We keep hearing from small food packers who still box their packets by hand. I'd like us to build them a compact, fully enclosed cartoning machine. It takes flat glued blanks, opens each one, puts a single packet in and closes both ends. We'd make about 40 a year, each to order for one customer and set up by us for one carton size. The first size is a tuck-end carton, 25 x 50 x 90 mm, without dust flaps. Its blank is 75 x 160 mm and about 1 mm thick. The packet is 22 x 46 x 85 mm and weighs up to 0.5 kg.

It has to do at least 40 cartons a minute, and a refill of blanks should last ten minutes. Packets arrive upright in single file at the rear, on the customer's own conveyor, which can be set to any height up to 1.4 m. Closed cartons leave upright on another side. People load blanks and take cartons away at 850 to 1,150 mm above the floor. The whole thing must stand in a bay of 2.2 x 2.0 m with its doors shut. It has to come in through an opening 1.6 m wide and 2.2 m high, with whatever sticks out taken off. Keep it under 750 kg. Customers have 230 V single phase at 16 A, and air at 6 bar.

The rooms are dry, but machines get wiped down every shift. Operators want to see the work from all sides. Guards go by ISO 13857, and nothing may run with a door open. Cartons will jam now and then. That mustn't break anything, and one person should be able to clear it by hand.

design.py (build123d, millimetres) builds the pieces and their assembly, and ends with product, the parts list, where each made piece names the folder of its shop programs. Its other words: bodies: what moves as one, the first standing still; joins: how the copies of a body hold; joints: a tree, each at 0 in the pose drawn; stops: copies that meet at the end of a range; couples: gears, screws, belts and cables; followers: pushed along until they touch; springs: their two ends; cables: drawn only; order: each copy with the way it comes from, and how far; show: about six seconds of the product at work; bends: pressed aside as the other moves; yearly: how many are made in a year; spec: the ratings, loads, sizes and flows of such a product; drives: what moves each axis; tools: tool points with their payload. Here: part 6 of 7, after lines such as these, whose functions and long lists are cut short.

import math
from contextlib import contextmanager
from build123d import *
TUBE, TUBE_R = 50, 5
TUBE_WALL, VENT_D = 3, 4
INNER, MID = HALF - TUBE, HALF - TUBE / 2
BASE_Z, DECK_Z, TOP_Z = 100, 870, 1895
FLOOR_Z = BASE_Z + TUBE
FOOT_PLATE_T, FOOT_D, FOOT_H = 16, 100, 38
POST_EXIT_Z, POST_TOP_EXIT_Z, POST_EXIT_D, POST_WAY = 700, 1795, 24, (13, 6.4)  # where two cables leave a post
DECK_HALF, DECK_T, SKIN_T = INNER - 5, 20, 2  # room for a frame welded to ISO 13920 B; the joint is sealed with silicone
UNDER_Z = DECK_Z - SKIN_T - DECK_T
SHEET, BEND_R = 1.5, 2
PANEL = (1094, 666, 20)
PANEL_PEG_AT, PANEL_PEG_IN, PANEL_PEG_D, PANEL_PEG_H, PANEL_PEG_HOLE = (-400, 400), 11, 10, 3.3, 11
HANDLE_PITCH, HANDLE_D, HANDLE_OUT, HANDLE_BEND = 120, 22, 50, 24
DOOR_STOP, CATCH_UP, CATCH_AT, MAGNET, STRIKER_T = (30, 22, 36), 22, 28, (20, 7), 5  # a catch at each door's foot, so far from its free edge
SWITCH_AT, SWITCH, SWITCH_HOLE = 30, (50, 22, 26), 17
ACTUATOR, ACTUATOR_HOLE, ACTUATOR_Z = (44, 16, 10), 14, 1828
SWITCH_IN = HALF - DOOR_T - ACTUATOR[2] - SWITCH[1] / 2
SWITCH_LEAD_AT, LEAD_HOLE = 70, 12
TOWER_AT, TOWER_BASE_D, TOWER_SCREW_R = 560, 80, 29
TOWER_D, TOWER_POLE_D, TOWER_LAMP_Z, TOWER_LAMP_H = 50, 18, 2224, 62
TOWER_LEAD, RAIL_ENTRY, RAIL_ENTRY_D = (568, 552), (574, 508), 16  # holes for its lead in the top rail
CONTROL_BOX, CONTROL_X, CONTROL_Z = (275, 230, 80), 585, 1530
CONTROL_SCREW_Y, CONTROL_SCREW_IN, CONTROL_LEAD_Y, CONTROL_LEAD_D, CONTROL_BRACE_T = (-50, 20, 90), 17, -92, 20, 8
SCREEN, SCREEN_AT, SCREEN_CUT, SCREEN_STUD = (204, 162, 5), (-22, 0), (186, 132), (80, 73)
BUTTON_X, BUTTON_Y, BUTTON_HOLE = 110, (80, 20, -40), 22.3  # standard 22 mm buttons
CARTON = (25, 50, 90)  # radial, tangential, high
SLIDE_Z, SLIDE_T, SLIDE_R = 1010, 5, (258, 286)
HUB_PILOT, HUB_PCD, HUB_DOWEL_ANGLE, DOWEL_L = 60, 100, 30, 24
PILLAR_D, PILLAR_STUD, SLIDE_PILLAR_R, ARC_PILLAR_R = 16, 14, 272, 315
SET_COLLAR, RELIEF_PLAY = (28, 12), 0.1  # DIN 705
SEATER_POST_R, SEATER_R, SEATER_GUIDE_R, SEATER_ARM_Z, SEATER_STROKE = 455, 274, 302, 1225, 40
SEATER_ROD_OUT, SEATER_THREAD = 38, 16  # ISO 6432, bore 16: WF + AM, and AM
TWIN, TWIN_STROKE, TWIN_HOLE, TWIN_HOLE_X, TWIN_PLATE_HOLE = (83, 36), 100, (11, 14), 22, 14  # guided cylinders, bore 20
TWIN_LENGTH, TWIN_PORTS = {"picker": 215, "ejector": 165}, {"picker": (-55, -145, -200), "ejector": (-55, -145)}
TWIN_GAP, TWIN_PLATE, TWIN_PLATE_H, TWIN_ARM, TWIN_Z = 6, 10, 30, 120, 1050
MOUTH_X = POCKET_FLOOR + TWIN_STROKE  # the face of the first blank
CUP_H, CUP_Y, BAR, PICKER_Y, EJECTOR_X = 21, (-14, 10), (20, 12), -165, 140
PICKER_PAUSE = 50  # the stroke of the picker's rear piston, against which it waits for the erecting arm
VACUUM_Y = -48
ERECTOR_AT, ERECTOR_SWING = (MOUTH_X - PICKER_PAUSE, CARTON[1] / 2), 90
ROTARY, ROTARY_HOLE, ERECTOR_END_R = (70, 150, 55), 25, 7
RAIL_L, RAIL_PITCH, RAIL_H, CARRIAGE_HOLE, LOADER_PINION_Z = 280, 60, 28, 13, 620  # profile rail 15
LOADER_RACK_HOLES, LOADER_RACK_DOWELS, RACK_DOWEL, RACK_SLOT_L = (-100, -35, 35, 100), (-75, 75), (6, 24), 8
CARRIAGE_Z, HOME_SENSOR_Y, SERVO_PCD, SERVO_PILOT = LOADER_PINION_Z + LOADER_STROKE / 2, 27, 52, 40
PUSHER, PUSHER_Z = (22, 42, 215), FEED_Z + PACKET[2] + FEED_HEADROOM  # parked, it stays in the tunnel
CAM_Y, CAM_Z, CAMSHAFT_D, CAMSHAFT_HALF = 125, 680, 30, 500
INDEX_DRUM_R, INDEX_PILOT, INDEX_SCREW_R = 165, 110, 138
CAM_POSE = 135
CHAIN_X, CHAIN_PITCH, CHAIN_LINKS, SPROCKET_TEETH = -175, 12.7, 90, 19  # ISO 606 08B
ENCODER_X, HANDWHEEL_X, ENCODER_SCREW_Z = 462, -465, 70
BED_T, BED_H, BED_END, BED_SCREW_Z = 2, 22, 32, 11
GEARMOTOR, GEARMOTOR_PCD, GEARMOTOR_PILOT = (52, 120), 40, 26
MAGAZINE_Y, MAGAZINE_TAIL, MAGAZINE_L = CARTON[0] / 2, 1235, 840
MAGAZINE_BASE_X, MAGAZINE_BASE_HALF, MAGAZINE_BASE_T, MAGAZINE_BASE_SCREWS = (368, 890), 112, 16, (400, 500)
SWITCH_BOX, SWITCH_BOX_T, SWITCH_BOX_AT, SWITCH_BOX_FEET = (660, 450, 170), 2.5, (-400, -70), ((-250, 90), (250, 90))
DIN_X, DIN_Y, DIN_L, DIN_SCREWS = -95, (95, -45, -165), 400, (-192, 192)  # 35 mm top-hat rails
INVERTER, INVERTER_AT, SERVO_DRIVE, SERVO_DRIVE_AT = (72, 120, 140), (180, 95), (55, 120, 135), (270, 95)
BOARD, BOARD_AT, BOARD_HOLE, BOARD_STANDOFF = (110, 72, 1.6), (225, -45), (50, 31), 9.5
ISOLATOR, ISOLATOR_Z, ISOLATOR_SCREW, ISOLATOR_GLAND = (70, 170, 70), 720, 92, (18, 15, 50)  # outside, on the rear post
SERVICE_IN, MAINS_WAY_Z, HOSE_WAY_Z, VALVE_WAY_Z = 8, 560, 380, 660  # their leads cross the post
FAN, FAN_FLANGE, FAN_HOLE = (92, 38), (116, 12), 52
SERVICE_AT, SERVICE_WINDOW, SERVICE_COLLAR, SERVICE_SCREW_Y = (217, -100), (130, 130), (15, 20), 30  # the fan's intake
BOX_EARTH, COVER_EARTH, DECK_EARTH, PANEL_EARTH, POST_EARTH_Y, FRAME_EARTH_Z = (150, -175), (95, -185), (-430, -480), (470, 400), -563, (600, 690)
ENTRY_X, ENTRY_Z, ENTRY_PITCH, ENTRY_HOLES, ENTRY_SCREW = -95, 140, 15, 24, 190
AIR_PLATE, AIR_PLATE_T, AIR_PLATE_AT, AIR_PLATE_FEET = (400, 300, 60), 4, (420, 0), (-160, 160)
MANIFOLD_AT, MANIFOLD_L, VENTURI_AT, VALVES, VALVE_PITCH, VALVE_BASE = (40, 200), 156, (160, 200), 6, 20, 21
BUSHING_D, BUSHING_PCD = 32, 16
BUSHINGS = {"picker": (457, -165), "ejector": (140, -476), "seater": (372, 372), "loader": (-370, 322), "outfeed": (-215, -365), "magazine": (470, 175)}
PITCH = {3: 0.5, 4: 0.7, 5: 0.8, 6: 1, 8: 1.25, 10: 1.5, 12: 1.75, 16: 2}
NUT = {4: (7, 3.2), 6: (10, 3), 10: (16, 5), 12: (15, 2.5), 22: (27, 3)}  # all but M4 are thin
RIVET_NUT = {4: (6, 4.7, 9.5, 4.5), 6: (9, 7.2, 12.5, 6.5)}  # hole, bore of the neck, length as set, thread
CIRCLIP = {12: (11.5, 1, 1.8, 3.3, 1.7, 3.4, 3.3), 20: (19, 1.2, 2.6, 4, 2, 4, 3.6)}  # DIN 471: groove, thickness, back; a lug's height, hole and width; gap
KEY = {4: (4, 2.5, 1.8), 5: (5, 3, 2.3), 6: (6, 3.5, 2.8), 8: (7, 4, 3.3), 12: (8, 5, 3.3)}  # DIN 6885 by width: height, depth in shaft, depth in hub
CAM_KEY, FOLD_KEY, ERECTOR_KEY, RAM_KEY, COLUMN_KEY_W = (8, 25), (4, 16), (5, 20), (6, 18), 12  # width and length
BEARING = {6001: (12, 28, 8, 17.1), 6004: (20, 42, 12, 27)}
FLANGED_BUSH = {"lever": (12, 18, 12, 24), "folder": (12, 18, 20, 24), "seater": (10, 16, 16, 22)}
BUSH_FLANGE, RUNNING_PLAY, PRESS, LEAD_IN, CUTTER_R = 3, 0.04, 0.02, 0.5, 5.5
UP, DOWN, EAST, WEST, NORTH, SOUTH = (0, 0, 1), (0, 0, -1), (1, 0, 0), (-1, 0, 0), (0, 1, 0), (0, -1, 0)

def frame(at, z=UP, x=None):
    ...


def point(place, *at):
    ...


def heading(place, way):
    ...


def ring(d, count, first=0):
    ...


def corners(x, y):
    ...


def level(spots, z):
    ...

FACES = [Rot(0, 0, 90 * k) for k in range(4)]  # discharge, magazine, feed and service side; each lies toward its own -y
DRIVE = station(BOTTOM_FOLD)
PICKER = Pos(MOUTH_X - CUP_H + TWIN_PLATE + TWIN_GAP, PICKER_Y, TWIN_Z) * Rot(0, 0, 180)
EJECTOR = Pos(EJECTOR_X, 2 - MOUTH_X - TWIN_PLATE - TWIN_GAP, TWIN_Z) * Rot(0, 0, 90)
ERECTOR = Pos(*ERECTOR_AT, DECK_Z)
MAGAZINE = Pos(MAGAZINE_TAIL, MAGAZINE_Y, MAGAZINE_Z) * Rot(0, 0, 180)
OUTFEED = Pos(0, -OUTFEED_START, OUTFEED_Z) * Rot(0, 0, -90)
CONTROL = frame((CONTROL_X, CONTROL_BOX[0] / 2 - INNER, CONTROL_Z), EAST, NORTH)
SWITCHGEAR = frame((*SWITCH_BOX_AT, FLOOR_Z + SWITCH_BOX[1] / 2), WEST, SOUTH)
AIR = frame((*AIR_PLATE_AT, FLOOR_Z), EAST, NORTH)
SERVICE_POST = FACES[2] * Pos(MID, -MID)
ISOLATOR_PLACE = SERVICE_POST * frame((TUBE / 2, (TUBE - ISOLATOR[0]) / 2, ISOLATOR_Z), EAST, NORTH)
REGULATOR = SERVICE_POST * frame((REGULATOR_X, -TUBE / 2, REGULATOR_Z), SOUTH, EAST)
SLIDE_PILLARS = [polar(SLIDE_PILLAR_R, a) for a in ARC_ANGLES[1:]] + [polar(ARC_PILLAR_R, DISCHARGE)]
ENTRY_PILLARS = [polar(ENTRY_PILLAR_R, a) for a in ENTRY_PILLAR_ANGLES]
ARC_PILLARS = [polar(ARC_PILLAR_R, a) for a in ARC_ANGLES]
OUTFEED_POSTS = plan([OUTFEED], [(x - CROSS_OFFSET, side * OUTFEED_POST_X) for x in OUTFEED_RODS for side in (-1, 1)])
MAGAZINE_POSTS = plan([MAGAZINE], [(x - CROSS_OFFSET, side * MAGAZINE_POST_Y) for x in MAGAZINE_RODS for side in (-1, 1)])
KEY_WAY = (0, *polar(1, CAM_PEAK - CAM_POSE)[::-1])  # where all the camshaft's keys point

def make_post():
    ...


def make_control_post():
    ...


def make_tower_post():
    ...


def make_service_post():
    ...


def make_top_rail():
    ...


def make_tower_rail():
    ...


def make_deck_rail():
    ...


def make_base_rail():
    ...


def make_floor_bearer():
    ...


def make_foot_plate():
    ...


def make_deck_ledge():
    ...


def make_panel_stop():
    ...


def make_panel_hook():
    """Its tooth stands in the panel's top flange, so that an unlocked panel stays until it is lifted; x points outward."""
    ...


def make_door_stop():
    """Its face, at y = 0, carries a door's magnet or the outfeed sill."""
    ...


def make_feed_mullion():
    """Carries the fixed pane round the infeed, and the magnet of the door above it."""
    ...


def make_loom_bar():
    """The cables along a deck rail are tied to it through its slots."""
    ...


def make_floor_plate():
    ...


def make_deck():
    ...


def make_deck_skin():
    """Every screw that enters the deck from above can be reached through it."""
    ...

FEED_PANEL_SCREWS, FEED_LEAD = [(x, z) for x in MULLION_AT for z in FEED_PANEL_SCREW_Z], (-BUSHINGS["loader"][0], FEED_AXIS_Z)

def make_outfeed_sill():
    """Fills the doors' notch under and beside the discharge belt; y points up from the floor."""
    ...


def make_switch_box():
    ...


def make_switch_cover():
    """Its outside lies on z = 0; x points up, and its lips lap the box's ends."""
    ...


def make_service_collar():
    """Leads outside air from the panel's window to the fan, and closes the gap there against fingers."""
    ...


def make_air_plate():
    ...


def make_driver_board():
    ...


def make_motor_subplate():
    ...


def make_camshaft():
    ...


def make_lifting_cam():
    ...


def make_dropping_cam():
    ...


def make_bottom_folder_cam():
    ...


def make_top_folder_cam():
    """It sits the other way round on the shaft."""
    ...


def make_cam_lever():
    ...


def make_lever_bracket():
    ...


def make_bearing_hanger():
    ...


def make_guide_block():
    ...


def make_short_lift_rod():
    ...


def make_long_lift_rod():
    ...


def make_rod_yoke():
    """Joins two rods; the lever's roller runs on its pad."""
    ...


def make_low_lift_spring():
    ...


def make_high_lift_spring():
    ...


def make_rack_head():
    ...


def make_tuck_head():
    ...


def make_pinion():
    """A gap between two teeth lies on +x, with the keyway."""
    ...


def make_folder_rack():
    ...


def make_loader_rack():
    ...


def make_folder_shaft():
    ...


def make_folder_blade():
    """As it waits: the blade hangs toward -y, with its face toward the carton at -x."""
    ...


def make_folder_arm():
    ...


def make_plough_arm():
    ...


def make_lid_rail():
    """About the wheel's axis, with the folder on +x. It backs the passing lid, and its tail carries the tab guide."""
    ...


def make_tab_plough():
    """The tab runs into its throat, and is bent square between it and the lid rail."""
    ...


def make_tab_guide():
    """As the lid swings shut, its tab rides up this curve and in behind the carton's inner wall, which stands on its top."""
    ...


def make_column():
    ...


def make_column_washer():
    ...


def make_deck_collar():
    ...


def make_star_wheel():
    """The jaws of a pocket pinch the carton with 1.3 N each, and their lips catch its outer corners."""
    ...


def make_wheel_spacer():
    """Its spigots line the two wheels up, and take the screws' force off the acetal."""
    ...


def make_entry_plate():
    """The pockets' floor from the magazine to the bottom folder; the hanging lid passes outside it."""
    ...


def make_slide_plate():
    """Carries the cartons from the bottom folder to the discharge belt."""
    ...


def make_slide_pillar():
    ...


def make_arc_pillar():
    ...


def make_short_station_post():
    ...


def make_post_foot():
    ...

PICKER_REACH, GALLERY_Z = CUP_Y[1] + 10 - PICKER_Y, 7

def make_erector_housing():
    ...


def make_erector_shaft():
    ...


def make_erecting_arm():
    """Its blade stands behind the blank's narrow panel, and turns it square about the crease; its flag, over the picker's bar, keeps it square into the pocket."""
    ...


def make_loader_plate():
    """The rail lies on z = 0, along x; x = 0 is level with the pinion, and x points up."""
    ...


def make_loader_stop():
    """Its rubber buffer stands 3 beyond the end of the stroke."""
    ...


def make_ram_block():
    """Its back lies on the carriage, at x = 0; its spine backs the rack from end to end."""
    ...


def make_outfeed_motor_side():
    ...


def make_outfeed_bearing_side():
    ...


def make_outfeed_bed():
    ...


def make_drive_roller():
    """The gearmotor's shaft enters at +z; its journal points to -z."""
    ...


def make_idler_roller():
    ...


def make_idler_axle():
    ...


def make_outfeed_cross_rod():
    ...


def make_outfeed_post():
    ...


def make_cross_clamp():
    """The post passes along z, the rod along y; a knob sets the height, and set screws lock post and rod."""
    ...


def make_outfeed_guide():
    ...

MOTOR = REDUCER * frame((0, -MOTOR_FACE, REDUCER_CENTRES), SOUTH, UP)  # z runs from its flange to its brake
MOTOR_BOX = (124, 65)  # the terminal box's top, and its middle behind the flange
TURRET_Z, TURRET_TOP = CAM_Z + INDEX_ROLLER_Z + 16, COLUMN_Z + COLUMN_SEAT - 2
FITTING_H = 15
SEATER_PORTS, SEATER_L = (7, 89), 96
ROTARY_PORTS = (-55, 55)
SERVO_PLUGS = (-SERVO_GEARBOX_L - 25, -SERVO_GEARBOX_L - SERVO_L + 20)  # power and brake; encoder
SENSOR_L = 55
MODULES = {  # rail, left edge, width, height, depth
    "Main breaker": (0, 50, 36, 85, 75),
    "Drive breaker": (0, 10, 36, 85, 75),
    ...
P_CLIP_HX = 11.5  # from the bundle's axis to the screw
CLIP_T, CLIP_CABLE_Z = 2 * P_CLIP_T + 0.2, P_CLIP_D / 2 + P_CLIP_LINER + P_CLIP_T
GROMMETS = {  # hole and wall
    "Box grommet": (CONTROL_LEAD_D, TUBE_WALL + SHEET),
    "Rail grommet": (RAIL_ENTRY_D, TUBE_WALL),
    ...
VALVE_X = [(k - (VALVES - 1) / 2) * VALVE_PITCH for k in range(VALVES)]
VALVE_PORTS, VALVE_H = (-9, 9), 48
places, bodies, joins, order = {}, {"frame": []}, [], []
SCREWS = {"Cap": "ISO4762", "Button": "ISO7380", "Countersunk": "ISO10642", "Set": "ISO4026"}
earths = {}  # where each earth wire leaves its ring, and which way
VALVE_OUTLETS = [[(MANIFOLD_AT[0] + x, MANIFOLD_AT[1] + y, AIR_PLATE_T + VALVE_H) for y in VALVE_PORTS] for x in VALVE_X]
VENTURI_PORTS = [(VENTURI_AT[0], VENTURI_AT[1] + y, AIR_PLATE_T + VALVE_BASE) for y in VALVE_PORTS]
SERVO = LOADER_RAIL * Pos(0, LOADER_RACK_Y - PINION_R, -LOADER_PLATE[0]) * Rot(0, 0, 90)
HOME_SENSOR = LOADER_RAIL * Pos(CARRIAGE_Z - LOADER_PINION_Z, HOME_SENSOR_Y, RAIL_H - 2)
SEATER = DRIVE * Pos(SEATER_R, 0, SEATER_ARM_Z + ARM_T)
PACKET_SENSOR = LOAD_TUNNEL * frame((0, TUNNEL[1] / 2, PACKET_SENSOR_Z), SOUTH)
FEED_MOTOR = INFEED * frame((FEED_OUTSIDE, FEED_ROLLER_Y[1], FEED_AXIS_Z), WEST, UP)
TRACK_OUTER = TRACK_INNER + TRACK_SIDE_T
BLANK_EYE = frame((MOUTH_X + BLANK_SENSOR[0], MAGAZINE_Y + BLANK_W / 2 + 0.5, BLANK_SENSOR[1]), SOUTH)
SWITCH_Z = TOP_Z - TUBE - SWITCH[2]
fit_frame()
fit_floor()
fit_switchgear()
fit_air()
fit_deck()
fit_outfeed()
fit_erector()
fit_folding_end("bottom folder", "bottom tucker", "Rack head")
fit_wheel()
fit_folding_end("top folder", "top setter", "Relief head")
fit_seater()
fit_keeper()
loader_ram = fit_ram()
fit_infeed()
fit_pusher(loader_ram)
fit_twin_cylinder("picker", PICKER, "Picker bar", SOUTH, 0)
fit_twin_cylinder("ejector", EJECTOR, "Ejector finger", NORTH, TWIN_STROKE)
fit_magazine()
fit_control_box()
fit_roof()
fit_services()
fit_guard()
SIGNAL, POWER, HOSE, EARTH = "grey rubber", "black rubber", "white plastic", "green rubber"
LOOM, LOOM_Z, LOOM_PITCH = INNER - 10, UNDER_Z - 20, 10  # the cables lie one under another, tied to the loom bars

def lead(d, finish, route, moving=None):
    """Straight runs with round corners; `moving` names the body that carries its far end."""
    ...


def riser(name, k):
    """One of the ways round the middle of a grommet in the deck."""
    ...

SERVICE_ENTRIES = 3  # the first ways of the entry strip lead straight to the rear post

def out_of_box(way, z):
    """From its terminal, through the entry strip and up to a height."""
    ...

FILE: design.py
def loom(entry, walls):
    """Out of the box and along so many walls; gives the route so far and its height."""
    north = entry <= 13
    z, side = LOOM_Z - LOOM_PITCH * (13 - entry if north else entry - 14), 1 if north else -1
    return [*out_of_box(SERVICE_ENTRIES + entry, z), (-LOOM, side * LOOM, z), (LOOM, side * LOOM, z)][: 2 + walls], z


def feed(entry, d, finish, walls, spot, *onward):
    """Leaves the loom square to its wall, for a spot in plan, and goes on from there."""
    route, z = loom(entry, walls)
    x, y = spot
    leave = {1: (-LOOM, y, z), 2: (x, route[-1][1], z), 3: (LOOM, y, z)}[walls]
    lead(d, finish, [*route, leave, (x, y, z), *onward])


def under(port, start, z):
    """Up from a grommet, across at z, and up into a port."""
    return [(*start, z), (*port[:2], z), port]


def wire_machine():
    underside = -TWIN[1] / 2
    for entry, name, place, walls in ((14, "picker", PICKER, 3), (15, "ejector", EJECTOR, 2)):
        feed(entry, 4, SIGNAL, walls, riser(name, 0), *under(point(place, -100, 20, underside), riser(name, 0), DECK_Z + 30))
    tail = point(OUTFEED, 0, -TRACK_OUTER - GEARMOTOR[1], 0)
    feed(16, 6, POWER, 2, BUSHINGS["outfeed"], (*BUSHINGS["outfeed"], tail[2]), tail)
    box = point(MOTOR, MOTOR_BOX[0], 0, MOTOR_BOX[1])
    feed(17, 9, POWER, 2, box[:2], box)
    tail = point(FEED_MOTOR, 0, 0, -GEARMOTOR[1])
    feed(13, 6, POWER, 1, riser("loader", 1), (*riser("loader", 1), tail[2]), (-FEED_LEAD[0], *tail[1:]), tail)

    gland = point(SERVICE_POST.inverse() * ISOLATOR_PLACE, SERVICE_IN + (ISOLATOR[0] - TUBE) / 2, -ISOLATOR[1] / 2 - ISOLATOR_GLAND[1], ISOLATOR_GLAND[2])
    through_post = [(-110, 80, MAINS_WAY_Z), (-110, SERVICE_IN, MAINS_WAY_Z), (*gland[:2], MAINS_WAY_Z), gland]
    route = out_of_box(0, VALVE_WAY_Z - 15)
    lead(9, POWER, [*route, (-465, 380, route[-1][2]), *(point(SERVICE_POST, *at) for at in through_post)])
    for way, d, x, up in ((1, 6, 36, -2.3), (2, 4, 22, 3)):  # the dump valve's two channels; the pressure switch
        z, plug = VALVE_WAY_Z + up, point(SERVICE_POST.inverse() * REGULATOR, x, 36, 30 + 2 * d)
        through_post = [(-35, 160, VALVE_WAY_Z + 10 * way), (-SERVICE_IN, 80, z), (-SERVICE_IN, plug[1], z), (*plug[:2], z), plug]
        lead(d, SIGNAL, [*out_of_box(way, VALVE_WAY_Z + 10 * way), *(point(SERVICE_POST, *at) for at in through_post)])

    wall, low, depth = -CONTROL_BOX[0] / 2, CONTROL_LEAD_Y, -CONTROL_SCREW_IN
    ends = [(SCREEN_AT[0], low, depth + 3.2), (SCREEN_AT[0], 1 - SCREEN_CUT[1] / 2, depth + 3.2)], [(BUTTON_X, low, depth - 3.2), (BUTTON_X, BUTTON_Y[2] - 19, depth - 3.2)]
    for entry, end, y in zip((18, 19), ends, (-500, -485)):
        route, z = loom(entry, 2)
        x, _, top = point(CONTROL, wall, low, end[0][2])
        low_x = x + MID - CONTROL_X + CONTROL_SCREW_IN
        turn = [(480, -LOOM, z), (480, y, z), (low_x, y, z), (low_x, y, POST_EXIT_Z), (low_x, -MID - 3, POST_EXIT_Z), (x, -MID - 3, top)]
        lead(6, SIGNAL, [*route, *turn, *(point(CONTROL, *at) for at in end)])
    for a, b in zip(BUTTON_Y, BUTTON_Y[1:]):
        lead(3, SIGNAL, [point(CONTROL, BUTTON_X, y, -35) for y in (a - 19, b + 19)])

    nose = point(PACKET_SENSOR, 0, 0, -SENSOR_L)
    back = point(PACKET_SENSOR, 0, 0, -SENSOR_L - 25)
    feed(12, 4, SIGNAL, 1, BUSHINGS["loader"], (*BUSHINGS["loader"], back[2]), back, nose)
    back = point(HOME_SENSOR, 0, 0, -SENSOR_L - 30)
    feed(11, 4, SIGNAL, 1, back[:2], back, point(HOME_SENSOR, 0, 0, -SENSOR_L))
    for entry, d, finish, z in zip((10, 9), (8, 6), (POWER, SIGNAL), SERVO_PLUGS):
        plug = point(SERVO, 0, -44, z)
        feed(entry, d, finish, 2 if entry == 9 else 1, plug[:2], plug)
    plug = point(DRIVE, ENCODER_X + 6, CAM_Y + 40, CAM_Z)
    side = point(DRIVE, ENCODER_X + 6, CAM_Y + 100, CAM_Z)
    feed(8, 6, SIGNAL, 2, side[:2], side, plug)
    reed = point(SEATER, 0, -8.65, 60)
    feed(7, 4, SIGNAL, 2, riser("seater", 5), (*riser("seater", 5), reed[2]), point(SEATER, 0, -45, 60), reed)
    (x, y), side, high = riser("magazine", 0), -TRACK_OUTER - CLIP_CABLE_Z, BED_SCREW_Z + P_CLIP_HX
    track = [point(MAGAZINE, *at) for at in ((MAGAZINE_TAIL - x, side, high), (32, side, high), (32, -128, high), (20.5, -152, 14.5))]
    feed(6, 6, POWER, 3, (x, y), (x, y, track[0][2]), *track)
    back = point(BLANK_EYE, 0, 0, -SENSOR_L)
    feed(5, 4, SIGNAL, 3, riser("magazine", 2), (*riser("magazine", 2), back[2]), (back[0], back[1] + 30, back[2]), back)
    reed = point(ERECTOR, ROTARY[0] / 2, 0, UNDER_Z - DECK_Z - 30)
    feed(4, 4, SIGNAL, 3, (reed[0] + 30, reed[1]), (reed[0] + 30, *reed[1:]), reed)
    for entry, d, plug in ((3, 8, point(AIR, MANIFOLD_AT[0], MANIFOLD_AT[1] + 65, 38)), (2, 4, point(AIR, VENTURI_AT[0] + 6, VENTURI_AT[1] + 31, 14))):
        feed(entry, d, SIGNAL, 3, plug[:2], plug)

    inside_rail = TOP_Z - TUBE / 2

    def up_the_post(entry, x, y, turn, z):
        """In at the tower post's lower grommet, out at its upper one, and into the top rail."""
        route, low = loom(entry, 2)
        return [*route, (turn - 60, LOOM, low), (turn, y, POST_EXIT_Z), (x, y, POST_EXIT_Z), (x, y, POST_TOP_EXIT_Z), (x, RAIL_ENTRY[1], POST_TOP_EXIT_Z), (x, RAIL_ENTRY[1], z)]

    tower = [(*TOWER_LEAD, inside_rail), (*TOWER_LEAD, TOP_Z + 14), (TOWER_AT, TOWER_AT, TOP_Z + 34), (TOWER_AT, TOWER_AT, TOWER_LAMP_Z - 30)]
    lead(6, SIGNAL, [*up_the_post(1, RAIL_ENTRY[0] - 2, MID + 2.5, 470, inside_rail), *tower])
    door_route = [*up_the_post(0, RAIL_ENTRY[0] + 4, MID - 3.5, 490, inside_rail - 5), (RAIL_ENTRY[0] + 4, 400, inside_rail - 5)]
    for k in (1, 0, 3, 2):  # the guard switches in series, round the top rails

        def socket(side):
            end, z = side * (SWITCH_AT + SWITCH[0] / 2), SWITCH_Z + 8
            return [point(FACES[k], *at) for at in ((side * SWITCH_LEAD_AT, -SWITCH_IN, inside_rail), (side * SWITCH_LEAD_AT, -SWITCH_IN, z), (end, -SWITCH_IN, z))]

        lead(4, SIGNAL, [*door_route, *socket(1)])
        lead(4, SIGNAL, [point(FACES[k], side * (SWITCH_AT - SWITCH[0] / 2), -SWITCH_IN, SWITCH_Z + 8) for side in (1, -1)])
        door_route = [*socket(-1)[::-1], point(FACES[k], -SWITCH_IN, -SWITCH_IN, inside_rail)]


def wire_earths():
    """From the terminal row to box, cover and frame; from the frame to the deck and, with slack to lift it off, to each panel."""

    def tail(name, length):
        at, way = earths[name]
        return [at, tuple(Vector(at) + Vector(way) * length)]

    row_end, row_top = MODULES["Terminal row"][1] + MODULES["Terminal row"][2], SWITCH_BOX_T + MODULES["Terminal row"][4]
    lead(3, EARTH, [*tail("box", 15), point(SWITCHGEAR, row_end, BOX_EARTH[1], 14)])
    start, corner = tail("cover", 25)
    lead(3, EARTH, [start, corner, point(SWITCHGEAR, COVER_EARTH[0] - 25, DIN_Y[2], row_top)])
    start, rise, _ = out_of_box(ENTRY_HOLES - 1, LOOM_Z)
    end, corner = tail("frame", 35)
    lead(3, EARTH, [start, rise, (*rise[:2], corner[2]), corner, end])
    (start, low), (end, high) = tail("frame to deck", 30), tail("deck", 40)
    lead(3, EARTH, [start, low, (*high[:2], low[2]), high, end])
    for k in range(1, len(FACES) + 1):
        lead(3, EARTH, [*tail(f"post {k}", 200), *tail(f"panel {k}", 200)[::-1]])

def wire_switch_box():
    gaps = 170, 17, -115  # the ways over the first rail, and between the rails

    def terminal(name, x, face):
        row, left, _, h, _ = MODULES[name]
        return left + x, DIN_Y[row] + face * h / 2, gaps[row + (face < 0)]

    def drive(size, at, x):
        return at[0] + x, at[1] - size[1] / 2, gaps[1]

    def wire(a, b, z, finish=POWER):
        middle = [] if a[2] == b[2] else [(122, a[2]), (122, b[2])]
        lead(3, finish, [point(SWITCHGEAR, x, y, z) for x, y in (a[:2], (a[0], a[2]), *middle, (b[0], b[2]), b[:2])])

    row, on_board = "Terminal row", SWITCH_BOX_T + BOARD_STANDOFF + 6
    wire(terminal("Power supply", 10, -1), terminal("Circuit protector", 30, 1), 14)
    wire(terminal("Circuit protector", 20, -1), terminal(row, 364, 1), 18)
    wire(terminal("Controller", 20, -1), terminal(row, 244, 1), 22, SIGNAL)
    wire(terminal("Safety relay", 6, -1), terminal(row, 344, 1), 26, SIGNAL)  # stop button and guard switches in, dump valve out
    wire(drive(INVERTER, INVERTER_AT, -20), terminal(row, 324, 1), 30)
    wire(drive(SERVO_DRIVE, SERVO_DRIVE_AT, -15), terminal(row, 304, 1), 34)
    wire((BOARD_AT[0], BOARD_AT[1] - BOARD[1] / 2 + 3, gaps[2]), terminal(row, 284, 1), on_board, SIGNAL)
    wire(terminal("Controller", 130, 1), (BOARD_AT[0], BOARD_AT[1] + BOARD[1] / 2 - 3, gaps[1]), on_board, SIGNAL)
    speed_controls = [name for name in MODULES if name.endswith("speed control")]
    for k, name in enumerate(speed_controls):
        wire(terminal(name, 11, -1), terminal(row, 80 + 40 * k, 1), 30 + 4 * k)
        wire(terminal("Second contactor", 8, -1), terminal(name, 11, 1), 62 + 4 * k)
    wire(terminal("Main breaker", 9, -1), terminal("Drive breaker", 9, -1), 38)
    wire(terminal("Drive breaker", 18, 1), terminal("First contactor", 22, 1), 38)
    wire(terminal("First contactor", 12, -1), terminal("Second contactor", 33, -1), 38)
    wire(terminal("Second contactor", 12, 1), drive(INVERTER, INVERTER_AT, 0), 42)
    wire(terminal("Second contactor", 24, 1), drive(SERVO_DRIVE, SERVO_DRIVE_AT, 0), 46)
    wire(terminal("Second contactor", 20, -1), terminal(row, 264, 1), 42)
    wire(terminal("Main breaker", 27, -1), terminal("Power supply", 50, -1), 50)
    wire(terminal("Circuit protector", 22, 1), terminal("Controller", 10, 1), 54)
    wire(terminal("Circuit protector", 14, 1), terminal("Safety relay", 16, -1), 58)
    wire(terminal("Circuit protector", 6, 1), terminal("First contactor", 33, -1), 46)
    wire(terminal("Safety relay", 11, 1), terminal("First contactor", 8, 1), 54, SIGNAL)
    wire(terminal("Safety relay", 11, 1), terminal("Second contactor", 6, 1), 58, SIGNAL)
    wire(terminal("Controller", 100, 1), drive(INVERTER, INVERTER_AT, 20), 58, SIGNAL)
    wire(terminal("Controller", 80, 1), drive(SERVO_DRIVE, SERVO_DRIVE_AT, 15), 62, SIGNAL)
    wire(terminal("Safety relay", 18, 1), drive(INVERTER, INVERTER_AT, 30), 74, SIGNAL)  # safe torque off
    wire(terminal("Safety relay", 4, 1), drive(SERVO_DRIVE, SERVO_DRIVE_AT, 22), 78, SIGNAL)
    wire(terminal(row, 10, 1), terminal("Main breaker", 18, 1), 14)  # the mains, from the isolator
    fan, row_top = (SERVICE_AT[0] - FAN[0] / 2, SERVICE_AT[1], SWITCH_BOX[2] - FAN[1] / 2), SWITCH_BOX_T + MODULES[row][4]
    lead(3, SIGNAL, [point(SWITCHGEAR, *at) for at in (fan, (120, *fan[1:]), (120, DIN_Y[2] + 15, 100), (86, DIN_Y[2] + 15, 80), (86, DIN_Y[2] + 15, row_top))])


def lay_hoses():
    def outlet(port, z, reach):
        """Out of its fitting and up to a height."""
        x, y, top = port
        return [point(AIR, x, y, top + FITTING_H), point(AIR, x, y, top + FITTING_H + reach), point(AIR, x, z - FLOOR_Z, top + FITTING_H + reach)]

    port, inlet = point(SERVICE_POST.inverse() * REGULATOR, 55, 0, 45), point(AIR, MANIFOLD_AT[0] - MANIFOLD_L / 2, MANIFOLD_AT[1], 14)
    through_post = [port, (port[0] + 35, *port[1:]), (port[0] + 35, port[1], HOSE_WAY_Z), (-SERVICE_IN, port[1], HOSE_WAY_Z), (-SERVICE_IN, 90, HOSE_WAY_Z)]
    route, behind, around = [point(SERVICE_POST, *at) for at in through_post], AIR_PLATE_AT[0] - 50, -AIR_PLATE[0] / 2 - 40
    lead(8, HOSE, [*route, (behind, route[-1][1], HOSE_WAY_Z), (behind, around, inlet[2]), (inlet[0], around, inlet[2]), inlet])
    x, y, top = VALVE_OUTLETS[-1][0]
    lead(6, HOSE, [point(AIR, *at) for at in ((x, y, top + FITTING_H), (x, y, top + 40), (*VENTURI_PORTS[0][:2], top + 40), (*VENTURI_PORTS[0][:2], VENTURI_PORTS[0][2] + FITTING_H))])
    for name, place, outlets, low in (("ejector", EJECTOR, VALVE_OUTLETS[0], 480), ("picker", PICKER, [*VALVE_OUTLETS[1], VALVE_OUTLETS[2][0]], 504)):
        for k, (port, x) in enumerate(zip(outlets, TWIN_PORTS[name])):
            z, way = low + 12 * k, riser(name, (2, 3, 1)[k])
            lead(6, HOSE, [*outlet(port, z, (34, 24, 34)[k]), (*way, z), *under(point(place, x, 0, -TWIN[1] / 2 - FITTING_H), way, DECK_Z + 50 + 12 * k)])
    for k, reach in enumerate((34, 24)):
        port = point(ERECTOR, 0, ROTARY_PORTS[k], UNDER_Z - DECK_Z - ROTARY[2] - FITTING_H)
        lead(6, HOSE, [*outlet(VALVE_OUTLETS[3][k], 540 + 12 * k, reach), (*port[:2], 540 + 12 * k), port])
        way, height = riser("seater", (1, 3)[k]), SEATER_PORTS[k]
        port, bend = (point(SEATER, 0, 10 + FITTING_H + out, height) for out in (0, 26))
        lead(6, HOSE, [*outlet(VALVE_OUTLETS[4][k], 570 + 12 * k, reach), (*way, 570 + 12 * k), (*way, port[2]), point(SEATER, 200, 10 + FITTING_H + 26, height), bend, port])
    way, cups = riser("picker", 5), (MOUTH_X - CUP_H + FITTING_H, VACUUM_Y, TWIN_Z)
    lead(6, HOSE, [*outlet(VENTURI_PORTS[1], 600, 40), (*way, 600), (*way, DECK_Z + 35), (way[0] - 70, VACUUM_Y - 30, DECK_Z + 35), (way[0] - 70, VACUUM_Y - 30, TWIN_Z - 70), (way[0] + 30, VACUUM_Y - 20, TWIN_Z - 70), (way[0] + 30, VACUUM_Y, TWIN_Z), cups], "picker")


wire_machine()
wire_switch_box()
wire_earths()
lay_hoses()


# ================================================================ the pieces and the product
BRUSHED, ANODISED, WHITE, BLACK, GREY = "brushed stainless steel", "aluminium", "white plastic", "black plastic", "grey plastic"
MADE = {
    ("stainless steel 304", BRUSHED): "Post, Control post, Tower post, Service post, Door stop, Feed mullion, Panel hook, Control brace, Loom bar, Top rail, Tower rail, Deck rail, Base rail, Floor bearer, Foot plate, Deck ledge, Panel stop, Panel, Service panel, Control box, Control cover, Deck skin, Magazine bed, Outfeed bed, Outfeed guide",
    ("stainless steel 304", "stainless steel"): "Slide plate, Entry plate, Hold-down plate, Inner feed wall, Outer feed wall, Infeed motor side, Infeed plain side, Leaf clamp, Holdback finger, Column washer, Follower plate, Short station post, Middle station post, Tall station post, Magazine cross rod, Outfeed cross rod, Guide rod, Ram",
    ("stainless steel 303", "stainless steel"): "Slide pillar, Arc pillar, Magazine post, Hood post, Outfeed post, Infeed axle, Folder shaft, Erector shaft, Idler axle",
    ("PC", "clear"): "Door, Feed door, Discharge door, Magazine door, Control door, Roof, Feed panel, Outfeed sill",
    ("PET", "clear"): "Magazine hood",
    ("mild steel S235", "zinc steel"): "Floor plate, Motor subplate, Cam lever, Lever bracket",
    ("galvanised steel DX51D", "zinc steel"): "Switch box, Switch cover, Air plate",
    ("steel C45", "blackened steel"): "Camshaft, Pinion, Folder rack, Loader rack",
    ("case-hardening steel 16MnCr5", "steel"): "Lifting cam, Dropping cam, Bottom folder cam, Top folder cam, Rod yoke",
    ("hardened shaft steel", "steel"): "Short lift rod, Long lift rod, Seater guide rod",
    ("spring steel", "steel"): "Low lift spring, High lift spring",
    ("stainless spring steel 301", "stainless steel"): "Packet leaf",
    ("aluminium 6061-T6", ANODISED): "Deck, Bearing hanger, Guide block, Rack head, Relief head, Hold-down spacer, Infeed bed, Infeed roller, Hood sill, Tuck head, Folder blade, Folder arm, Plough arm, Keeper arm, Erecting arm, Loader stop, Column, Wheel spacer, Post foot, Cylinder arm, Picker bar, Ejector finger, Erector housing, Seater arm, Loader plate, Ram block, Pusher arm, Tunnel arm, Magazine motor side, Magazine bearing side, Outfeed motor side, Outfeed bearing side, Drive roller, Idler roller, Near guide, Far guide",
    ("aluminium 6061-T6", "black anodised aluminium"): "Cross clamp",
    ("aluminium 6061-T6", "dark grey anodised aluminium"): "Magazine base",
    ("acetal (POM)", WHITE): "Star wheel, Guide arc, Deck collar, Lid rail, Tab plough, Tab guide, Keeper shoe, Shoulder rail, Service collar, Seater pad, Ram collar, Pusher, Tunnel block, Dead plate, Lid horn, Infeed cover, Infeed filler, Infeed idler",
    ("acetal (POM)", "#a8161c plastic"): "Follower shoe",
    ("FR4", "green plastic"): "Driver board",
}
pieces = {name: {"folder": name.lower().replace(" ", "_").replace("-", "_"), "material": material, "finish": finish} for (material, finish), names in MADE.items() for name in names.split(", ")}


def thread(male, d, spots, way, length, pitch=None):
    return [{"male": male, "d": d, "pitch": pitch or PITCH[d], "from": tuple(at), "to": tuple(Vector(at) + Vector(way) * length)} for at in spots]


def tapped(d, spots, way, length, pitch=None):
    return thread(False, d, spots, way, length, pitch)


def stud(d, z, length, pitch=None):
    return thread(True, d, [(0, 0, z)], DOWN, length, pitch)


def buy(name, material, *parts):
    """Each part is (piece, finish, grams) and, if it has any, its threads."""
    for piece, finish, grams, *threads in parts:
        pieces[piece] = {"bought": name, "material": material, "finish": finish, "grams": grams, **({"threads": sum(threads, [])} if threads else {})}


pieces["Packet leaf"]["flexible"] = True
for name in ("Slide pillar", "Arc pillar", "Magazine post", "Hood post", "Outfeed post"):
    pieces[name]["threads"] = stud(8, -2.5, PILLAR_STUD - 2.5)
pieces["Deck"]["threads"] = tapped(8, level(SLIDE_PILLARS + ENTRY_PILLARS + ARC_PILLARS + OUTFEED_POSTS, 0), DOWN, DECK_T)
pieces["Magazine base"]["threads"] = tapped(8, [(x, y - MAGAZINE_Y, 0) for x, y in MAGAZINE_POSTS], UP, MAGAZINE_BASE_T)
for name in places:
    if " screw M" in name:
        pieces[name] = {"bought": f"{SCREWS[name.split()[0]]} {name.split()[-1]}", "finish": "stainless steel"}
for name, standard in {
    "Nut M4": "ISO4032 M4",
    "Rod nut": "ISO4035 M6",
    "Follower nut": "ISO4035 M10x1",
    "Washer M5": "ISO7089 M5",
    "Washer M6": "ISO7089 M6",
    "Washer M8": "ISO7089 M8",
    "Dowel": f"ISO2338 8x{DOWEL_L}",
    "Rack dowel": f"ISO2338 {RACK_DOWEL[0]}x{RACK_DOWEL[1]}",
    "Panel peg": f"ISO2338 {PANEL_PEG_D}x{PANEL_PEG_D}",
    "Clinch nut M3": "CLINCH M3",
    "Clinch nut M4": "CLINCH M4",
    "Clinch nut M5": "CLINCH M5",
    "Standoff": "STANDOFF M3x12",
}.items():
    pieces[name] = {"bought": standard, "finish": "stainless steel"}
for size in BEARING:
    pieces.update({f"Bearing {size} {which} ring": {"bought": f"BEARING {size}"} for which in ("inner", "outer")})
for width, length, grams in ((*FOLD_KEY, 2), (*ERECTOR_KEY, 4), (*RAM_KEY, 5), (*CAM_KEY, 10)):
    buy(f"parallel key DIN6885 A {width} x {KEY[width][0]} x {length}, steel C45", "steel C45", (f"Key {width}x{length}", "steel", grams))
for d, (groove, t, *_) in CIRCLIP.items():
    buy(f"shaft circlip DIN 471 {d} x {t}, groove {groove} x {t + 0.1:.1f}", "spring steel", (f"Circlip {d}", "blackened steel", round(d / 20, 1)))
    pieces[f"Circlip {d}"]["flexible"] = True
for use, (bore, d, length, flange) in FLANGED_BUSH.items():
    buy(f"flanged sintered bush {bore} x {d} x {length}, flange {flange} x {BUSH_FLANGE}", "sintered bronze", (f"{use.capitalize()} bush", "bronze", length + 3))
for piece, d, m, length, grams in (("Clamp knob", 32, 6, 12, 16), ("Bed knob", 25, 5, 16, 9), ("Follower knob", 40, 8, 16, 30)):
    buy(f"star knob {d}, M{m}x{length} stud, DIN 6336", "PA6 on a steel stud", (piece, BLACK, grams, stud(m, 0, length)))
buy("large or penny washer ISO7093 M10, 30 x 2.5, zinc steel", "zinc steel", ("Washer M10", "zinc steel", 12))
buy("thick washer DIN 7349, 13 x 30 x 6, zinc steel", "zinc steel", ("Washer M12", "zinc steel", 27))
buy("large or penny washer ISO7093 M8, 24 x 2, zinc steel", "zinc steel", ("Large washer M8", "zinc steel", 6))
buy("flanged spacer sleeve 6.2 x 8 x 5, flange 16 x 1.5", "stainless steel 303", ("Roof sleeve", "stainless steel", 3))
buy("thin panel nut M22x1.5, hexagon 27, 3 thick, brass", "brass", ("Panel nut M22", "nickel", 6, tapped(22, [(0, 0, 0)], UP, 3, 1.5)))
buy("knurled thumb screw M5 x 10, with collar, head 20 x 11.5", "stainless steel 303", ("Thumb screw", "stainless steel", 15, stud(5, 0, 10)))
for m, (_, _, length, thread_l) in RIVET_NUT.items():
    buy(f"blind rivet nut M{m}, countersunk head, sheet 1.5-4, stainless", "stainless steel 304", (f"Rivet nut M{m}", "stainless steel", m - 2.8, tapped(m, [(0, 0, -length)], UP, thread_l)))
    pieces[f"Rivet nut M{m}"]["set"] = True
buy(f"hex lock nut M12x1, {NUT[12][0]} across flats, {NUT[12][1]} high", "brass", ("Sensor nut", "nickel", 2, tapped(12, [(0, 0, 0)], UP, NUT[12][1], 1)))
for m in (5, 6):
    buy(f"blanking screw M{m} with sealing ring, for air", "brass", (f"Blanking plug M{m}", "nickel", 2, stud(m, 0, m - 1)))
buy("nylon-insert nut with flange M6, DIN 6926, A2", "stainless steel 304", ("Flange nut M6", "stainless steel", 3.5, tapped(6, [(0, 0, 0)], UP, 9.1)))
buy("spring lock washer M10, DIN 7980, square section, 10.2 x 16 x 2.5", "zinc steel", ("Spring washer M10", "zinc steel", 2))
buy("earthing weld stud M6 x 12 with large flange 13, stainless A2", "stainless steel 304", ("Earth stud", "stainless steel", 3.4, stud(6, 12, 11)))
buy("crimp ring terminal M6, blue, 1.5-2.5 mm2", "copper, tinned", ("Ring terminal", "tin", 1.06), ("Ring sleeve", "blue plastic", 0.09))
buy("P-clip 6 mm, band 12 wide, rubber-lined steel, M5", "zinc steel", ("P-clip band", "zinc steel", 4.4), ("P-clip liner", "black rubber", 0.7))
pieces["Ring sleeve"]["material"] = "pvc"
pieces["P-clip liner"].update(material="rubber", flexible=True)
buy("stop buffer 20 x 15, rubber on a steel plate with one M6 stud", "steel and NR", ("Buffer", "black paint", 14, stud(6, 0, 18)))
buy("linear ball bush 16 x 28 x 70, long, with wipers, 1230 N", "bearing steel 100Cr6", ("Ball bush", "steel", 145))
buy("set collar DIN 705 A, 16 x 28 x 12, M6", "stainless steel 303", ("Set collar", "stainless steel", 37, tapped(6, [(SET_COLLAR[0] / 2, 0, SET_COLLAR[1] / 2)], WEST, 6)))
buy("shoulder screw 12 x 15, M10, ISO 7379, 12.9", "alloy steel 12.9", ("Shoulder screw", "blackened steel", 36, stud(10, 0, 16)))
buy("needle cam follower KR26, M10x1 stud", "bearing steel 100Cr6", ("Cam follower", "steel", 59, stud(10, -18, 12, 1)))

buy("levelling foot M16 x 100 with lock nut, base 100, 800 kg", "stainless steel and PA6", ("Foot pad", BLACK, 110), ("Foot stud", "stainless steel", 220, thread(True, 16, [(0, 0, BASE_Z - FOOT_H)], UP, FOOT_H)))
buy("polyamide hinge 80 x 54, countersunk M6", "PA6-GF30", ("Hinge post leaf", BLACK, 28), ("Hinge door leaf", BLACK, 18))
buy("bow handle, 120 between holes, M8 inserts", "PA6-GF30", ("Handle", BLACK, 90, tapped(8, [(x, 0, 0) for x in (-HANDLE_PITCH / 2, HANDLE_PITCH / 2)], UP, 14)))
buy("panel lock sleeve M22x1.5 for an M8 screw", "zinc", ("Panel lock", "black paint", 45, stud(22, 0, PANEL[2] - 2, 1.5)))
buy("spacer nut M22x1.5 for a panel lock, hexagon 27, 18.5 long", "zinc", ("Spacer nut", "zinc steel", 31, tapped(22, [(0, 0, 0)], UP, PANEL[2] - SHEET, 1.5)))
pieces["Lock screw"] = {"bought": "ISO4762 M8x25", "finish": "blackened steel"}
buy("coded guard switch 24 V, two channels, with 30 N magnetic latch", "PBT-GF30", ("Door switch", GREY, 45))
buy("coded actuator for a guard switch", "PBT-GF30", ("Switch actuator", GREY, 15, tapped(4, [(x, 0, 0) for x in (-ACTUATOR_HOLE, ACTUATOR_HOLE)], UP, 9)))
buy("pot magnet 20 x 7, countersunk for M4, 60 N", "steel", ("Door magnet", "nickel", 15))
buy("striker disc 20 x 5 for a pot magnet, tapped M4", "steel", ("Door striker", "nickel", 12, tapped(4, [(0, 0, 0)], UP, STRIKER_T)))
buy("LED signal tower 50 mm, 24 V, 3 x 1 W, on a pole", "PC", ("Tower stand", WHITE, 220), ("Green lamp", "#2f9e3a plastic", 45), ("Amber lamp", "#e0c020 plastic", 45), ("Red lamp", "#c0202a plastic", 45), ("Tower cap", WHITE, 15))
buy("touch screen 7 inch, 24 V 10 W", "PC-ABS", ("Screen", "#9a9892 plastic", 600, thread(True, 4, level(corners(*SCREEN_STUD), 0), DOWN, 8)), ("Screen glass", "#b9c6cc plastic", 50))
buy("flush machine push button 22, 1 NO, 24 V", "PA6", ("Button barrel", BLACK, 12, stud(22, 0, 14, 1.5)), ("Start cap", "green plastic", 3), ("Reset cap", "blue plastic", 3), ("Button contacts", GREY, 19))
buy("emergency stop mushroom 40, twist release, 2 NC, 24 V", "PA6", ("Stop barrel", BLACK, 14, stud(22, 0, 14, 1.5)), ("Stop mushroom", "red plastic", 14), ("Stop contacts", GREY, 28))

buy(
    "worm reducer size 63, 30:1, with IEC 80 brake motor 0.75 kW, 1400 rpm, 230 V delta", "aluminium, steel and bronze",
    ("Reducer housing", "grey paint", 3900), ("Reducer wheel", "steel", 1700), ("Reducer worm", "steel", 600), ("Motor stator", "grey paint", 7300), ("Motor rotor", "steel", 2900), ("Motor brake", "black paint", 1900),
)
buy("ball-detent torque limiter 30 to 70 N m, set to 50, with hand release, bore 25, with sprocket 08B-1, 19 teeth", "steel C45", ("Torque limiter", "blackened steel", 1900, tapped(6, [(0, 22, 14.5)], SOUTH, 9.5)))
buy("sprocket 08B-1, 19 teeth, bore 30, keyway 8", "steel C45", ("Sprocket", "steel", 550, tapped(6, [(0, 30, 15)], SOUTH, 15)))
buy(f"roller chain 08B-1, simplex, {CHAIN_LINKS} pitches", "steel", ("Chain", "steel", 800))
buy(
    "roller cam indexer, 8 stops in 120 degrees, 125 centres, 300 N m, hollow input 30", "cast iron and hardened steel",
    ("Indexer housing", "grey paint", 46000, tapped(10, level(ring(2 * INDEX_SCREW_R, 6), 0), DOWN, 20)),
    ("Indexer cam", "steel", 24000, tapped(6, [point(frame((0, 0, 0), EAST, KEY_WAY), 0, 25, 121)], heading(frame((0, 0, 0), EAST, KEY_WAY), SOUTH), 10)),
    ("Indexer turret", "steel", 14000, tapped(16, [(0, 0, TURRET_TOP - TURRET_Z)], DOWN, 40)),
)
buy("pillow block bearing unit UCP206 with its grub screw, 19.5 kN", "cast iron", ("Pillow housing", "green paint", 1160), ("Pillow ring", "steel", 140, tapped(6, [(19.85, 0, 18.8)], WEST, 4.85)))
buy("hollow-shaft absolute encoder 80 mm, bore 30, 12 bit, 24 V", "aluminium", ("Encoder body", "black paint", 320), ("Encoder shaft", "steel", 180, tapped(6, [(0, 24, 29)], SOUTH, 9)))
buy("disc handwheel 125, bore 30, keyway 8", "aluminium", ("Handwheel", "black paint", 400, tapped(6, [(0, 25, 10)], SOUTH, 10)))
buy("V-ring seal for an 80 mm shaft", "rubber NBR", ("V-ring", "black rubber", 15))

for use, kind, grams in (("picker", "three-position guided air cylinder 20 x 50 + 50", 1350), ("ejector", "guided air cylinder 20 x 100", 1050)):
    buy(
        f"{kind}, two 12 mm guide rods in plain bushes, with reed switches, 188 N at 6 bar", "aluminium",
        (f"{use.capitalize()} cylinder body", "white paint", grams, tapped(5, [(x, 0, -TWIN[1] / 2) for x in TWIN_PORTS[use]], UP, 5)),
        (f"{use.capitalize()} cylinder rods", "chrome", 560, tapped(5, [(TWIN_GAP + TWIN_PLATE, y, 0) for y in (-TWIN_PLATE_HOLE, TWIN_PLATE_HOLE)], WEST, TWIN_PLATE)),
    )
buy(
    "round air cylinder 16 x 40, ISO 6432, magnetic piston, 121 N at 6 bar", "stainless steel 304",
    ("Seater barrel", "stainless steel", 75, stud(16, 0, 17, 1.5), tapped(5, [(10, 0, z) for z in SEATER_PORTS], WEST, 5)),
    ("Seater rod", "chrome", 30, stud(6, SEATER_THREAD - SEATER_ROD_OUT, SEATER_THREAD)),
)
buy("rack-type air rotary actuator 50, 90 degrees, reed switches, 10 N m at 6 bar", "aluminium", ("Rotary actuator body", ANODISED, 1300, tapped(5, [(0, y, -ROTARY[2]) for y in ROTARY_PORTS], UP, 5)), ("Rotary actuator output", "steel", 240))
buy("short push-in air connector M5 for 6 mm tube, 10 bar", "brass", ("Air fitting", "nickel", 11, stud(5, 0, 4)))
buy("silicone bellows cup 20 for card, M5 stem, 11 N", "silicone", ("Suction cup", "white rubber", 6, stud(5, 0, 4.5)))
buy(f"profile rail and carriage 15, standard, {RAIL_L} long, 11.4 kN", "bearing steel 100Cr6", ("Rail", "steel", 400), ("Carriage", "steel", 180, tapped(4, level(corners(CARRIAGE_HOLE, CARRIAGE_HOLE), RAIL_H), DOWN, 5)))
buy(
    "servo motor 400 W, 230 V, 1.27 N m, brake and absolute encoder, with planetary gearbox 60, 5:1", "aluminium and steel",
    ("Servo gearbox", ANODISED, 650, tapped(5, level(ring(SERVO_PCD, 4, 45), 0), DOWN, 10)), ("Servo output", "steel", 250), ("Servo stator", "black paint", 1350), ("Servo rotor", "steel", 350),
)
buy("diffuse optical sensor M12x1, 24 V, PNP", "brass", ("Sensor", "nickel", 25, stud(12, 0, SENSOR_L - 8, 1)))
buy("planetary gear motor 52 mm, 24 V, 50 W, 130 rpm, 3 N m", "steel", ("Gearmotor case", "white paint", 1000, tapped(4, level(ring(GEARMOTOR_PCD, 4, 45), 0), DOWN, 8)), ("Gearmotor shaft", "steel", 50))
buy("endless PU conveyor belt 70 x 2, 1840 long", "TPU", ("Magazine belt", "white rubber", 310))
buy("endless PU conveyor belt 70 x 2, 1520 long", "TPU", ("Outfeed belt", "#6f6860 rubber", 255))
buy("endless elastic PU belt 40 x 1.5, 910 long, fitted with 2% stretch", "TPU", ("Infeed belt", "white rubber", 65))
buy("stack of flat carton blanks 75 x 160", "card", ("Blank stack", "#a8161c paint", 3400))
pieces["Blank stack"]["prop"] = True

for piece, name, grams in (
    ("Main breaker", "circuit breaker, two poles, C 16 A", 220),
    ("Drive breaker", "circuit breaker, two poles, C 13 A", 220),
    ("First contactor", "contactor, four poles, 18 A, 24 V coil, mirror contact", 480),
    ("Second contactor", "contactor, four poles, 18 A, 24 V coil, mirror contact", 480),
    ("Safety relay", "safety relay 24 V, two channels, manual reset, four safety contacts", 200),
    ("Power supply", "DIN rail power supply 230 V to 24 V, 20 A", 1400),
    ("Circuit protector", "electronic circuit protector 24 V, eight channels of 1 to 6 A, DIN rail", 180),
    ("Infeed speed control", "DC motor speed control 24 V 5 A, DIN rail", 130),
    ("Controller", "PLC 24 V, 24 inputs, 16 outputs, encoder and pulse ports", 600),
    ("Magazine speed control", "DC motor speed control 24 V 5 A, DIN rail", 130),
    ("Outfeed speed control", "DC motor speed control 24 V 5 A, DIN rail", 130),
    ("Terminal row", "row of 72 terminal blocks 2.5 mm2, with earth blocks", 750),
    ("Inverter", "inverter 0.75 kW, 230 V one phase in, 4.2 A out, safe torque off", 1100),
    ("Servo drive", "servo drive 400 W, 230 V, 2.8 A, 8.4 A peak, safe torque off", 900),
    ("Entry strip", "cable entry strip for 24 cables, with strain relief", 110),
    ("Filter fan", "filter fan 92 mm, 24 V 4 W, 60 m3/h, with louvres and mat", 260),
    ("Regulator", "filter regulator G1/4, 6 bar, with lockable shut-off, gauge, pressure switch and two-channel 24 V safety dump valve", 1100),
):
    buy(name, "PA6", (piece, GREY, grams))
buy("top-hat rail 35 x 7.5, 400 long", "zinc steel", ("DIN rail", "zinc steel", 130))
buy("enclosed isolator switch with lockable knob, two poles, 20 A, with CEE inlet 230 V 16 A and gland, IP44", "PA6", ("Isolator", GREY, 620))
for piece, (d, t) in GROMMETS.items():
    buy(f"snap-in cable grommet {d} for a {t} mm plate", "PA6", (piece, GREY, d / 10))
buy(f"snap-in cable grommet {POST_EXIT_D} with two ways and strain relief, for a {TUBE_WALL} mm plate", "PA6", ("Post grommet", GREY, 3))
buy(f"snap-in cable grommet {BUSHING_D} with seven ways and strain relief, for a {DECK_T + SKIN_T} mm plate", "PA6", ("Deck grommet", GREY, 8))
buy("manifold of six 5/2 solenoid valves with exhaust throttles, 24 V 2 W a coil, M5 ports", "aluminium", ("Manifold", ANODISED, 1050, tapped(5, [(x, y, VALVE_H) for x in VALVE_X for y in VALVE_PORTS], DOWN, 5)))
buy("vacuum ejector, 24 l/min, with silencer and 24 V vacuum switch", "aluminium", ("Venturi", BLACK, 90, tapped(5, [(0, y, VALVE_BASE) for y in VALVE_PORTS], DOWN, 5)))


GALLERY_X = MOUTH_X - CUP_H - GALLERY_Z


PUSH = PUSHER_Z - SLIDE_Z - CARTON[2] + 5  # a packet that fills the carton
TIMING = {
    "picker": ((135, 0), (150, 0), (200, PICKER_PAUSE), (290, PICKER_PAUSE), (345, TWIN_STROKE), (400, TWIN_STROKE), (495, 0)),
    "erector": ((135, 0), (200, 0), (290, ERECTOR_SWING), (400, ERECTOR_SWING), (495, 0)),
    "seater": ((135, 0), (215, SEATER_STROKE), (265, SEATER_STROKE), (345, 0), (495, 0)),
    "loader": ((135, 0), (240, PUSH), (345, 0), (495, 0)),
    "ejector": ((135, 0), (240, TWIN_STROKE), (345, 0), (495, 0)),
}
BELT_TURNS = {"outfeed belt": 2, "magazine belt": 0.5, "infeed belt": 2}  # in each turn of the camshaft; the outfeed keeps pace with the ejector, so that cartons stay upright


def cycle(k):

    def place(steps, angle):
        (a, start), (b, end) = next(pair for pair in zip(steps, steps[1:]) if angle <= pair[1][0])
        return round(start + (end - start) * (angle - a) / (b - a), 1)

    angles, stages = sorted({angle for steps in TIMING.values() for angle, _ in steps}), []
    for before, angle in zip(angles, angles[1:]):
        turned_by = 360 * k + angle - CAM_POSE
        move = {"camshaft": turned_by, **{belt: turns * turned_by for belt, turns in BELT_TURNS.items()}, **{name: place(steps, angle) for name, steps in TIMING.items()}}
        stages.append({"move": move, "seconds": round((angle - before) / 120, 3), "steady": True})
    return stages


def copies(shape, piece):
    return [place * shape for place in places[piece]]


if __name__ == "__main__":
    assembly = Compound(children=[
        *copies(make_control_post(), "Control post"),  # Control post
        *copies(make_tower_post(), "Tower post"),  # Tower post
        *copies(make_service_post(), "Service post"),  # Service post
        *copies(make_post(), "Post"),  # Post
        *copies(make_foot_plate(), "Foot plate"),  # Foot plate
        *copies(make_base_rail(), "Base rail"),  # Base rail
        *copies(make_deck_rail(), "Deck rail"),  # Deck rail
        *copies(make_top_rail(), "Top rail"),  # Top rail
        *copies(make_deck_ledge(), "Deck ledge"),  # Deck ledge
        *copies(make_panel_stop(), "Panel stop"),  # Panel stop
        *copies(make_loom_bar(), "Loom bar"),  # Loom bar
        *copies(make_panel_hook(), "Panel hook"),  # Panel hook
        *copies(make_door_stop(), "Door stop"),  # Door stop
        *copies(make_tower_rail(), "Tower rail"),  # Tower rail
        *copies(make_feed_mullion(), "Feed mullion"),  # Feed mullion
        *copies(make_floor_bearer(), "Floor bearer"),  # Floor bearer
        *copies(make_floor_plate(), "Floor plate"),  # Floor plate
        *copies(make_motor_subplate(), "Motor subplate"),  # Motor subplate
        *copies(make_switch_box(), "Switch box"),  # Switch box
        *copies(make_driver_board(), "Driver board"),  # Driver board
        *copies(make_switch_cover(), "Switch cover"),  # Switch cover
        *copies(make_service_collar(), "Service collar"),  # Service collar
        *copies(make_air_plate(), "Air plate"),  # Air plate
        *copies(make_deck(), "Deck"),  # Deck
        *copies(make_bearing_hanger(), "Bearing hanger"),  # Bearing hanger
        *copies(make_lever_bracket(), "Lever bracket"),  # Lever bracket
        *copies(make_loader_plate(), "Loader plate"),  # Loader plate
        *copies(make_loader_stop(), "Loader stop"),  # Loader stop
        *copies(make_pinion(), "Pinion"),  # Pinion
        *copies(make_ram_block(), "Ram block"),  # Ram block
        *copies(make_loader_rack(), "Loader rack"),  # Loader rack
        *copies(make_deck_skin(), "Deck skin"),  # Deck skin
        *copies(make_guide_block(), "Guide block"),  # Guide block
        *copies(make_rod_yoke(), "Rod yoke"),  # Rod yoke
        *copies(make_short_lift_rod(), "Short lift rod"),  # Short lift rod
        *copies(make_high_lift_spring(), "High lift spring"),  # High lift spring
        *copies(make_cam_lever(), "Cam lever"),  # Cam lever
        *copies(make_low_lift_spring(), "Low lift spring"),  # Low lift spring
        *copies(make_long_lift_rod(), "Long lift rod"),  # Long lift rod
        *copies(make_camshaft(), "Camshaft"),  # Camshaft
        *copies(make_top_folder_cam(), "Top folder cam"),  # Top folder cam
        *copies(make_lifting_cam(), "Lifting cam"),  # Lifting cam
        *copies(make_bottom_folder_cam(), "Bottom folder cam"),  # Bottom folder cam
        *copies(make_dropping_cam(), "Dropping cam"),  # Dropping cam
        *copies(make_outfeed_sill(), "Outfeed sill"),  # Outfeed sill
        *copies(make_outfeed_post(), "Outfeed post"),  # Outfeed post
        *copies(make_outfeed_motor_side(), "Outfeed motor side"),  # Outfeed motor side
        *copies(make_drive_roller(), "Drive roller"),  # Drive roller
        *copies(make_outfeed_bed(), "Outfeed bed"),  # Outfeed bed
        *copies(make_idler_axle(), "Idler axle"),  # Idler axle
        *copies(make_idler_roller(), "Idler roller"),  # Idler roller
        *copies(make_outfeed_bearing_side(), "Outfeed bearing side"),  # Outfeed bearing side
        *copies(make_outfeed_cross_rod(), "Outfeed cross rod"),  # Outfeed cross rod
        *copies(make_cross_clamp(), "Cross clamp"),  # Cross clamp
        *copies(make_outfeed_guide(), "Outfeed guide"),  # Outfeed guide
        *copies(make_erector_housing(), "Erector housing"),  # Erector housing
        *copies(make_erector_shaft(), "Erector shaft"),  # Erector shaft
        *copies(make_erecting_arm(), "Erecting arm"),  # Erecting arm
        *copies(make_post_foot(), "Post foot"),  # Post foot
        *copies(make_short_station_post(), "Short station post"),  # Short station post
        *copies(make_lid_rail(), "Lid rail"),  # Lid rail
        *copies(make_tab_guide(), "Tab guide"),  # Tab guide
        *copies(make_tab_plough(), "Tab plough"),  # Tab plough
        *copies(make_plough_arm(), "Plough arm"),  # Plough arm
        *copies(make_folder_shaft(), "Folder shaft"),  # Folder shaft
        *copies(make_folder_blade(), "Folder blade"),  # Folder blade
        *copies(make_folder_arm(), "Folder arm"),  # Folder arm
        *copies(make_rack_head(), "Rack head"),  # Rack head
        *copies(make_folder_rack(), "Folder rack"),  # Folder rack
        *copies(make_tuck_head(), "Tuck head"),  # Tuck head
        *copies(make_deck_collar(), "Deck collar"),  # Deck collar
        *copies(make_slide_pillar(), "Slide pillar"),  # Slide pillar
        *copies(make_slide_plate(), "Slide plate"),  # Slide plate
        *copies(make_entry_plate(), "Entry plate"),  # Entry plate
        *copies(make_column(), "Column"),  # Column
        *copies(make_column_washer(), "Column washer"),  # Column washer
        *copies(make_star_wheel(), "Star wheel"),  # Star wheel
        *copies(make_wheel_spacer(), "Wheel spacer"),  # Wheel spacer

        *copies(make_arc_pillar(), "Arc pillar"),  # Arc pillar
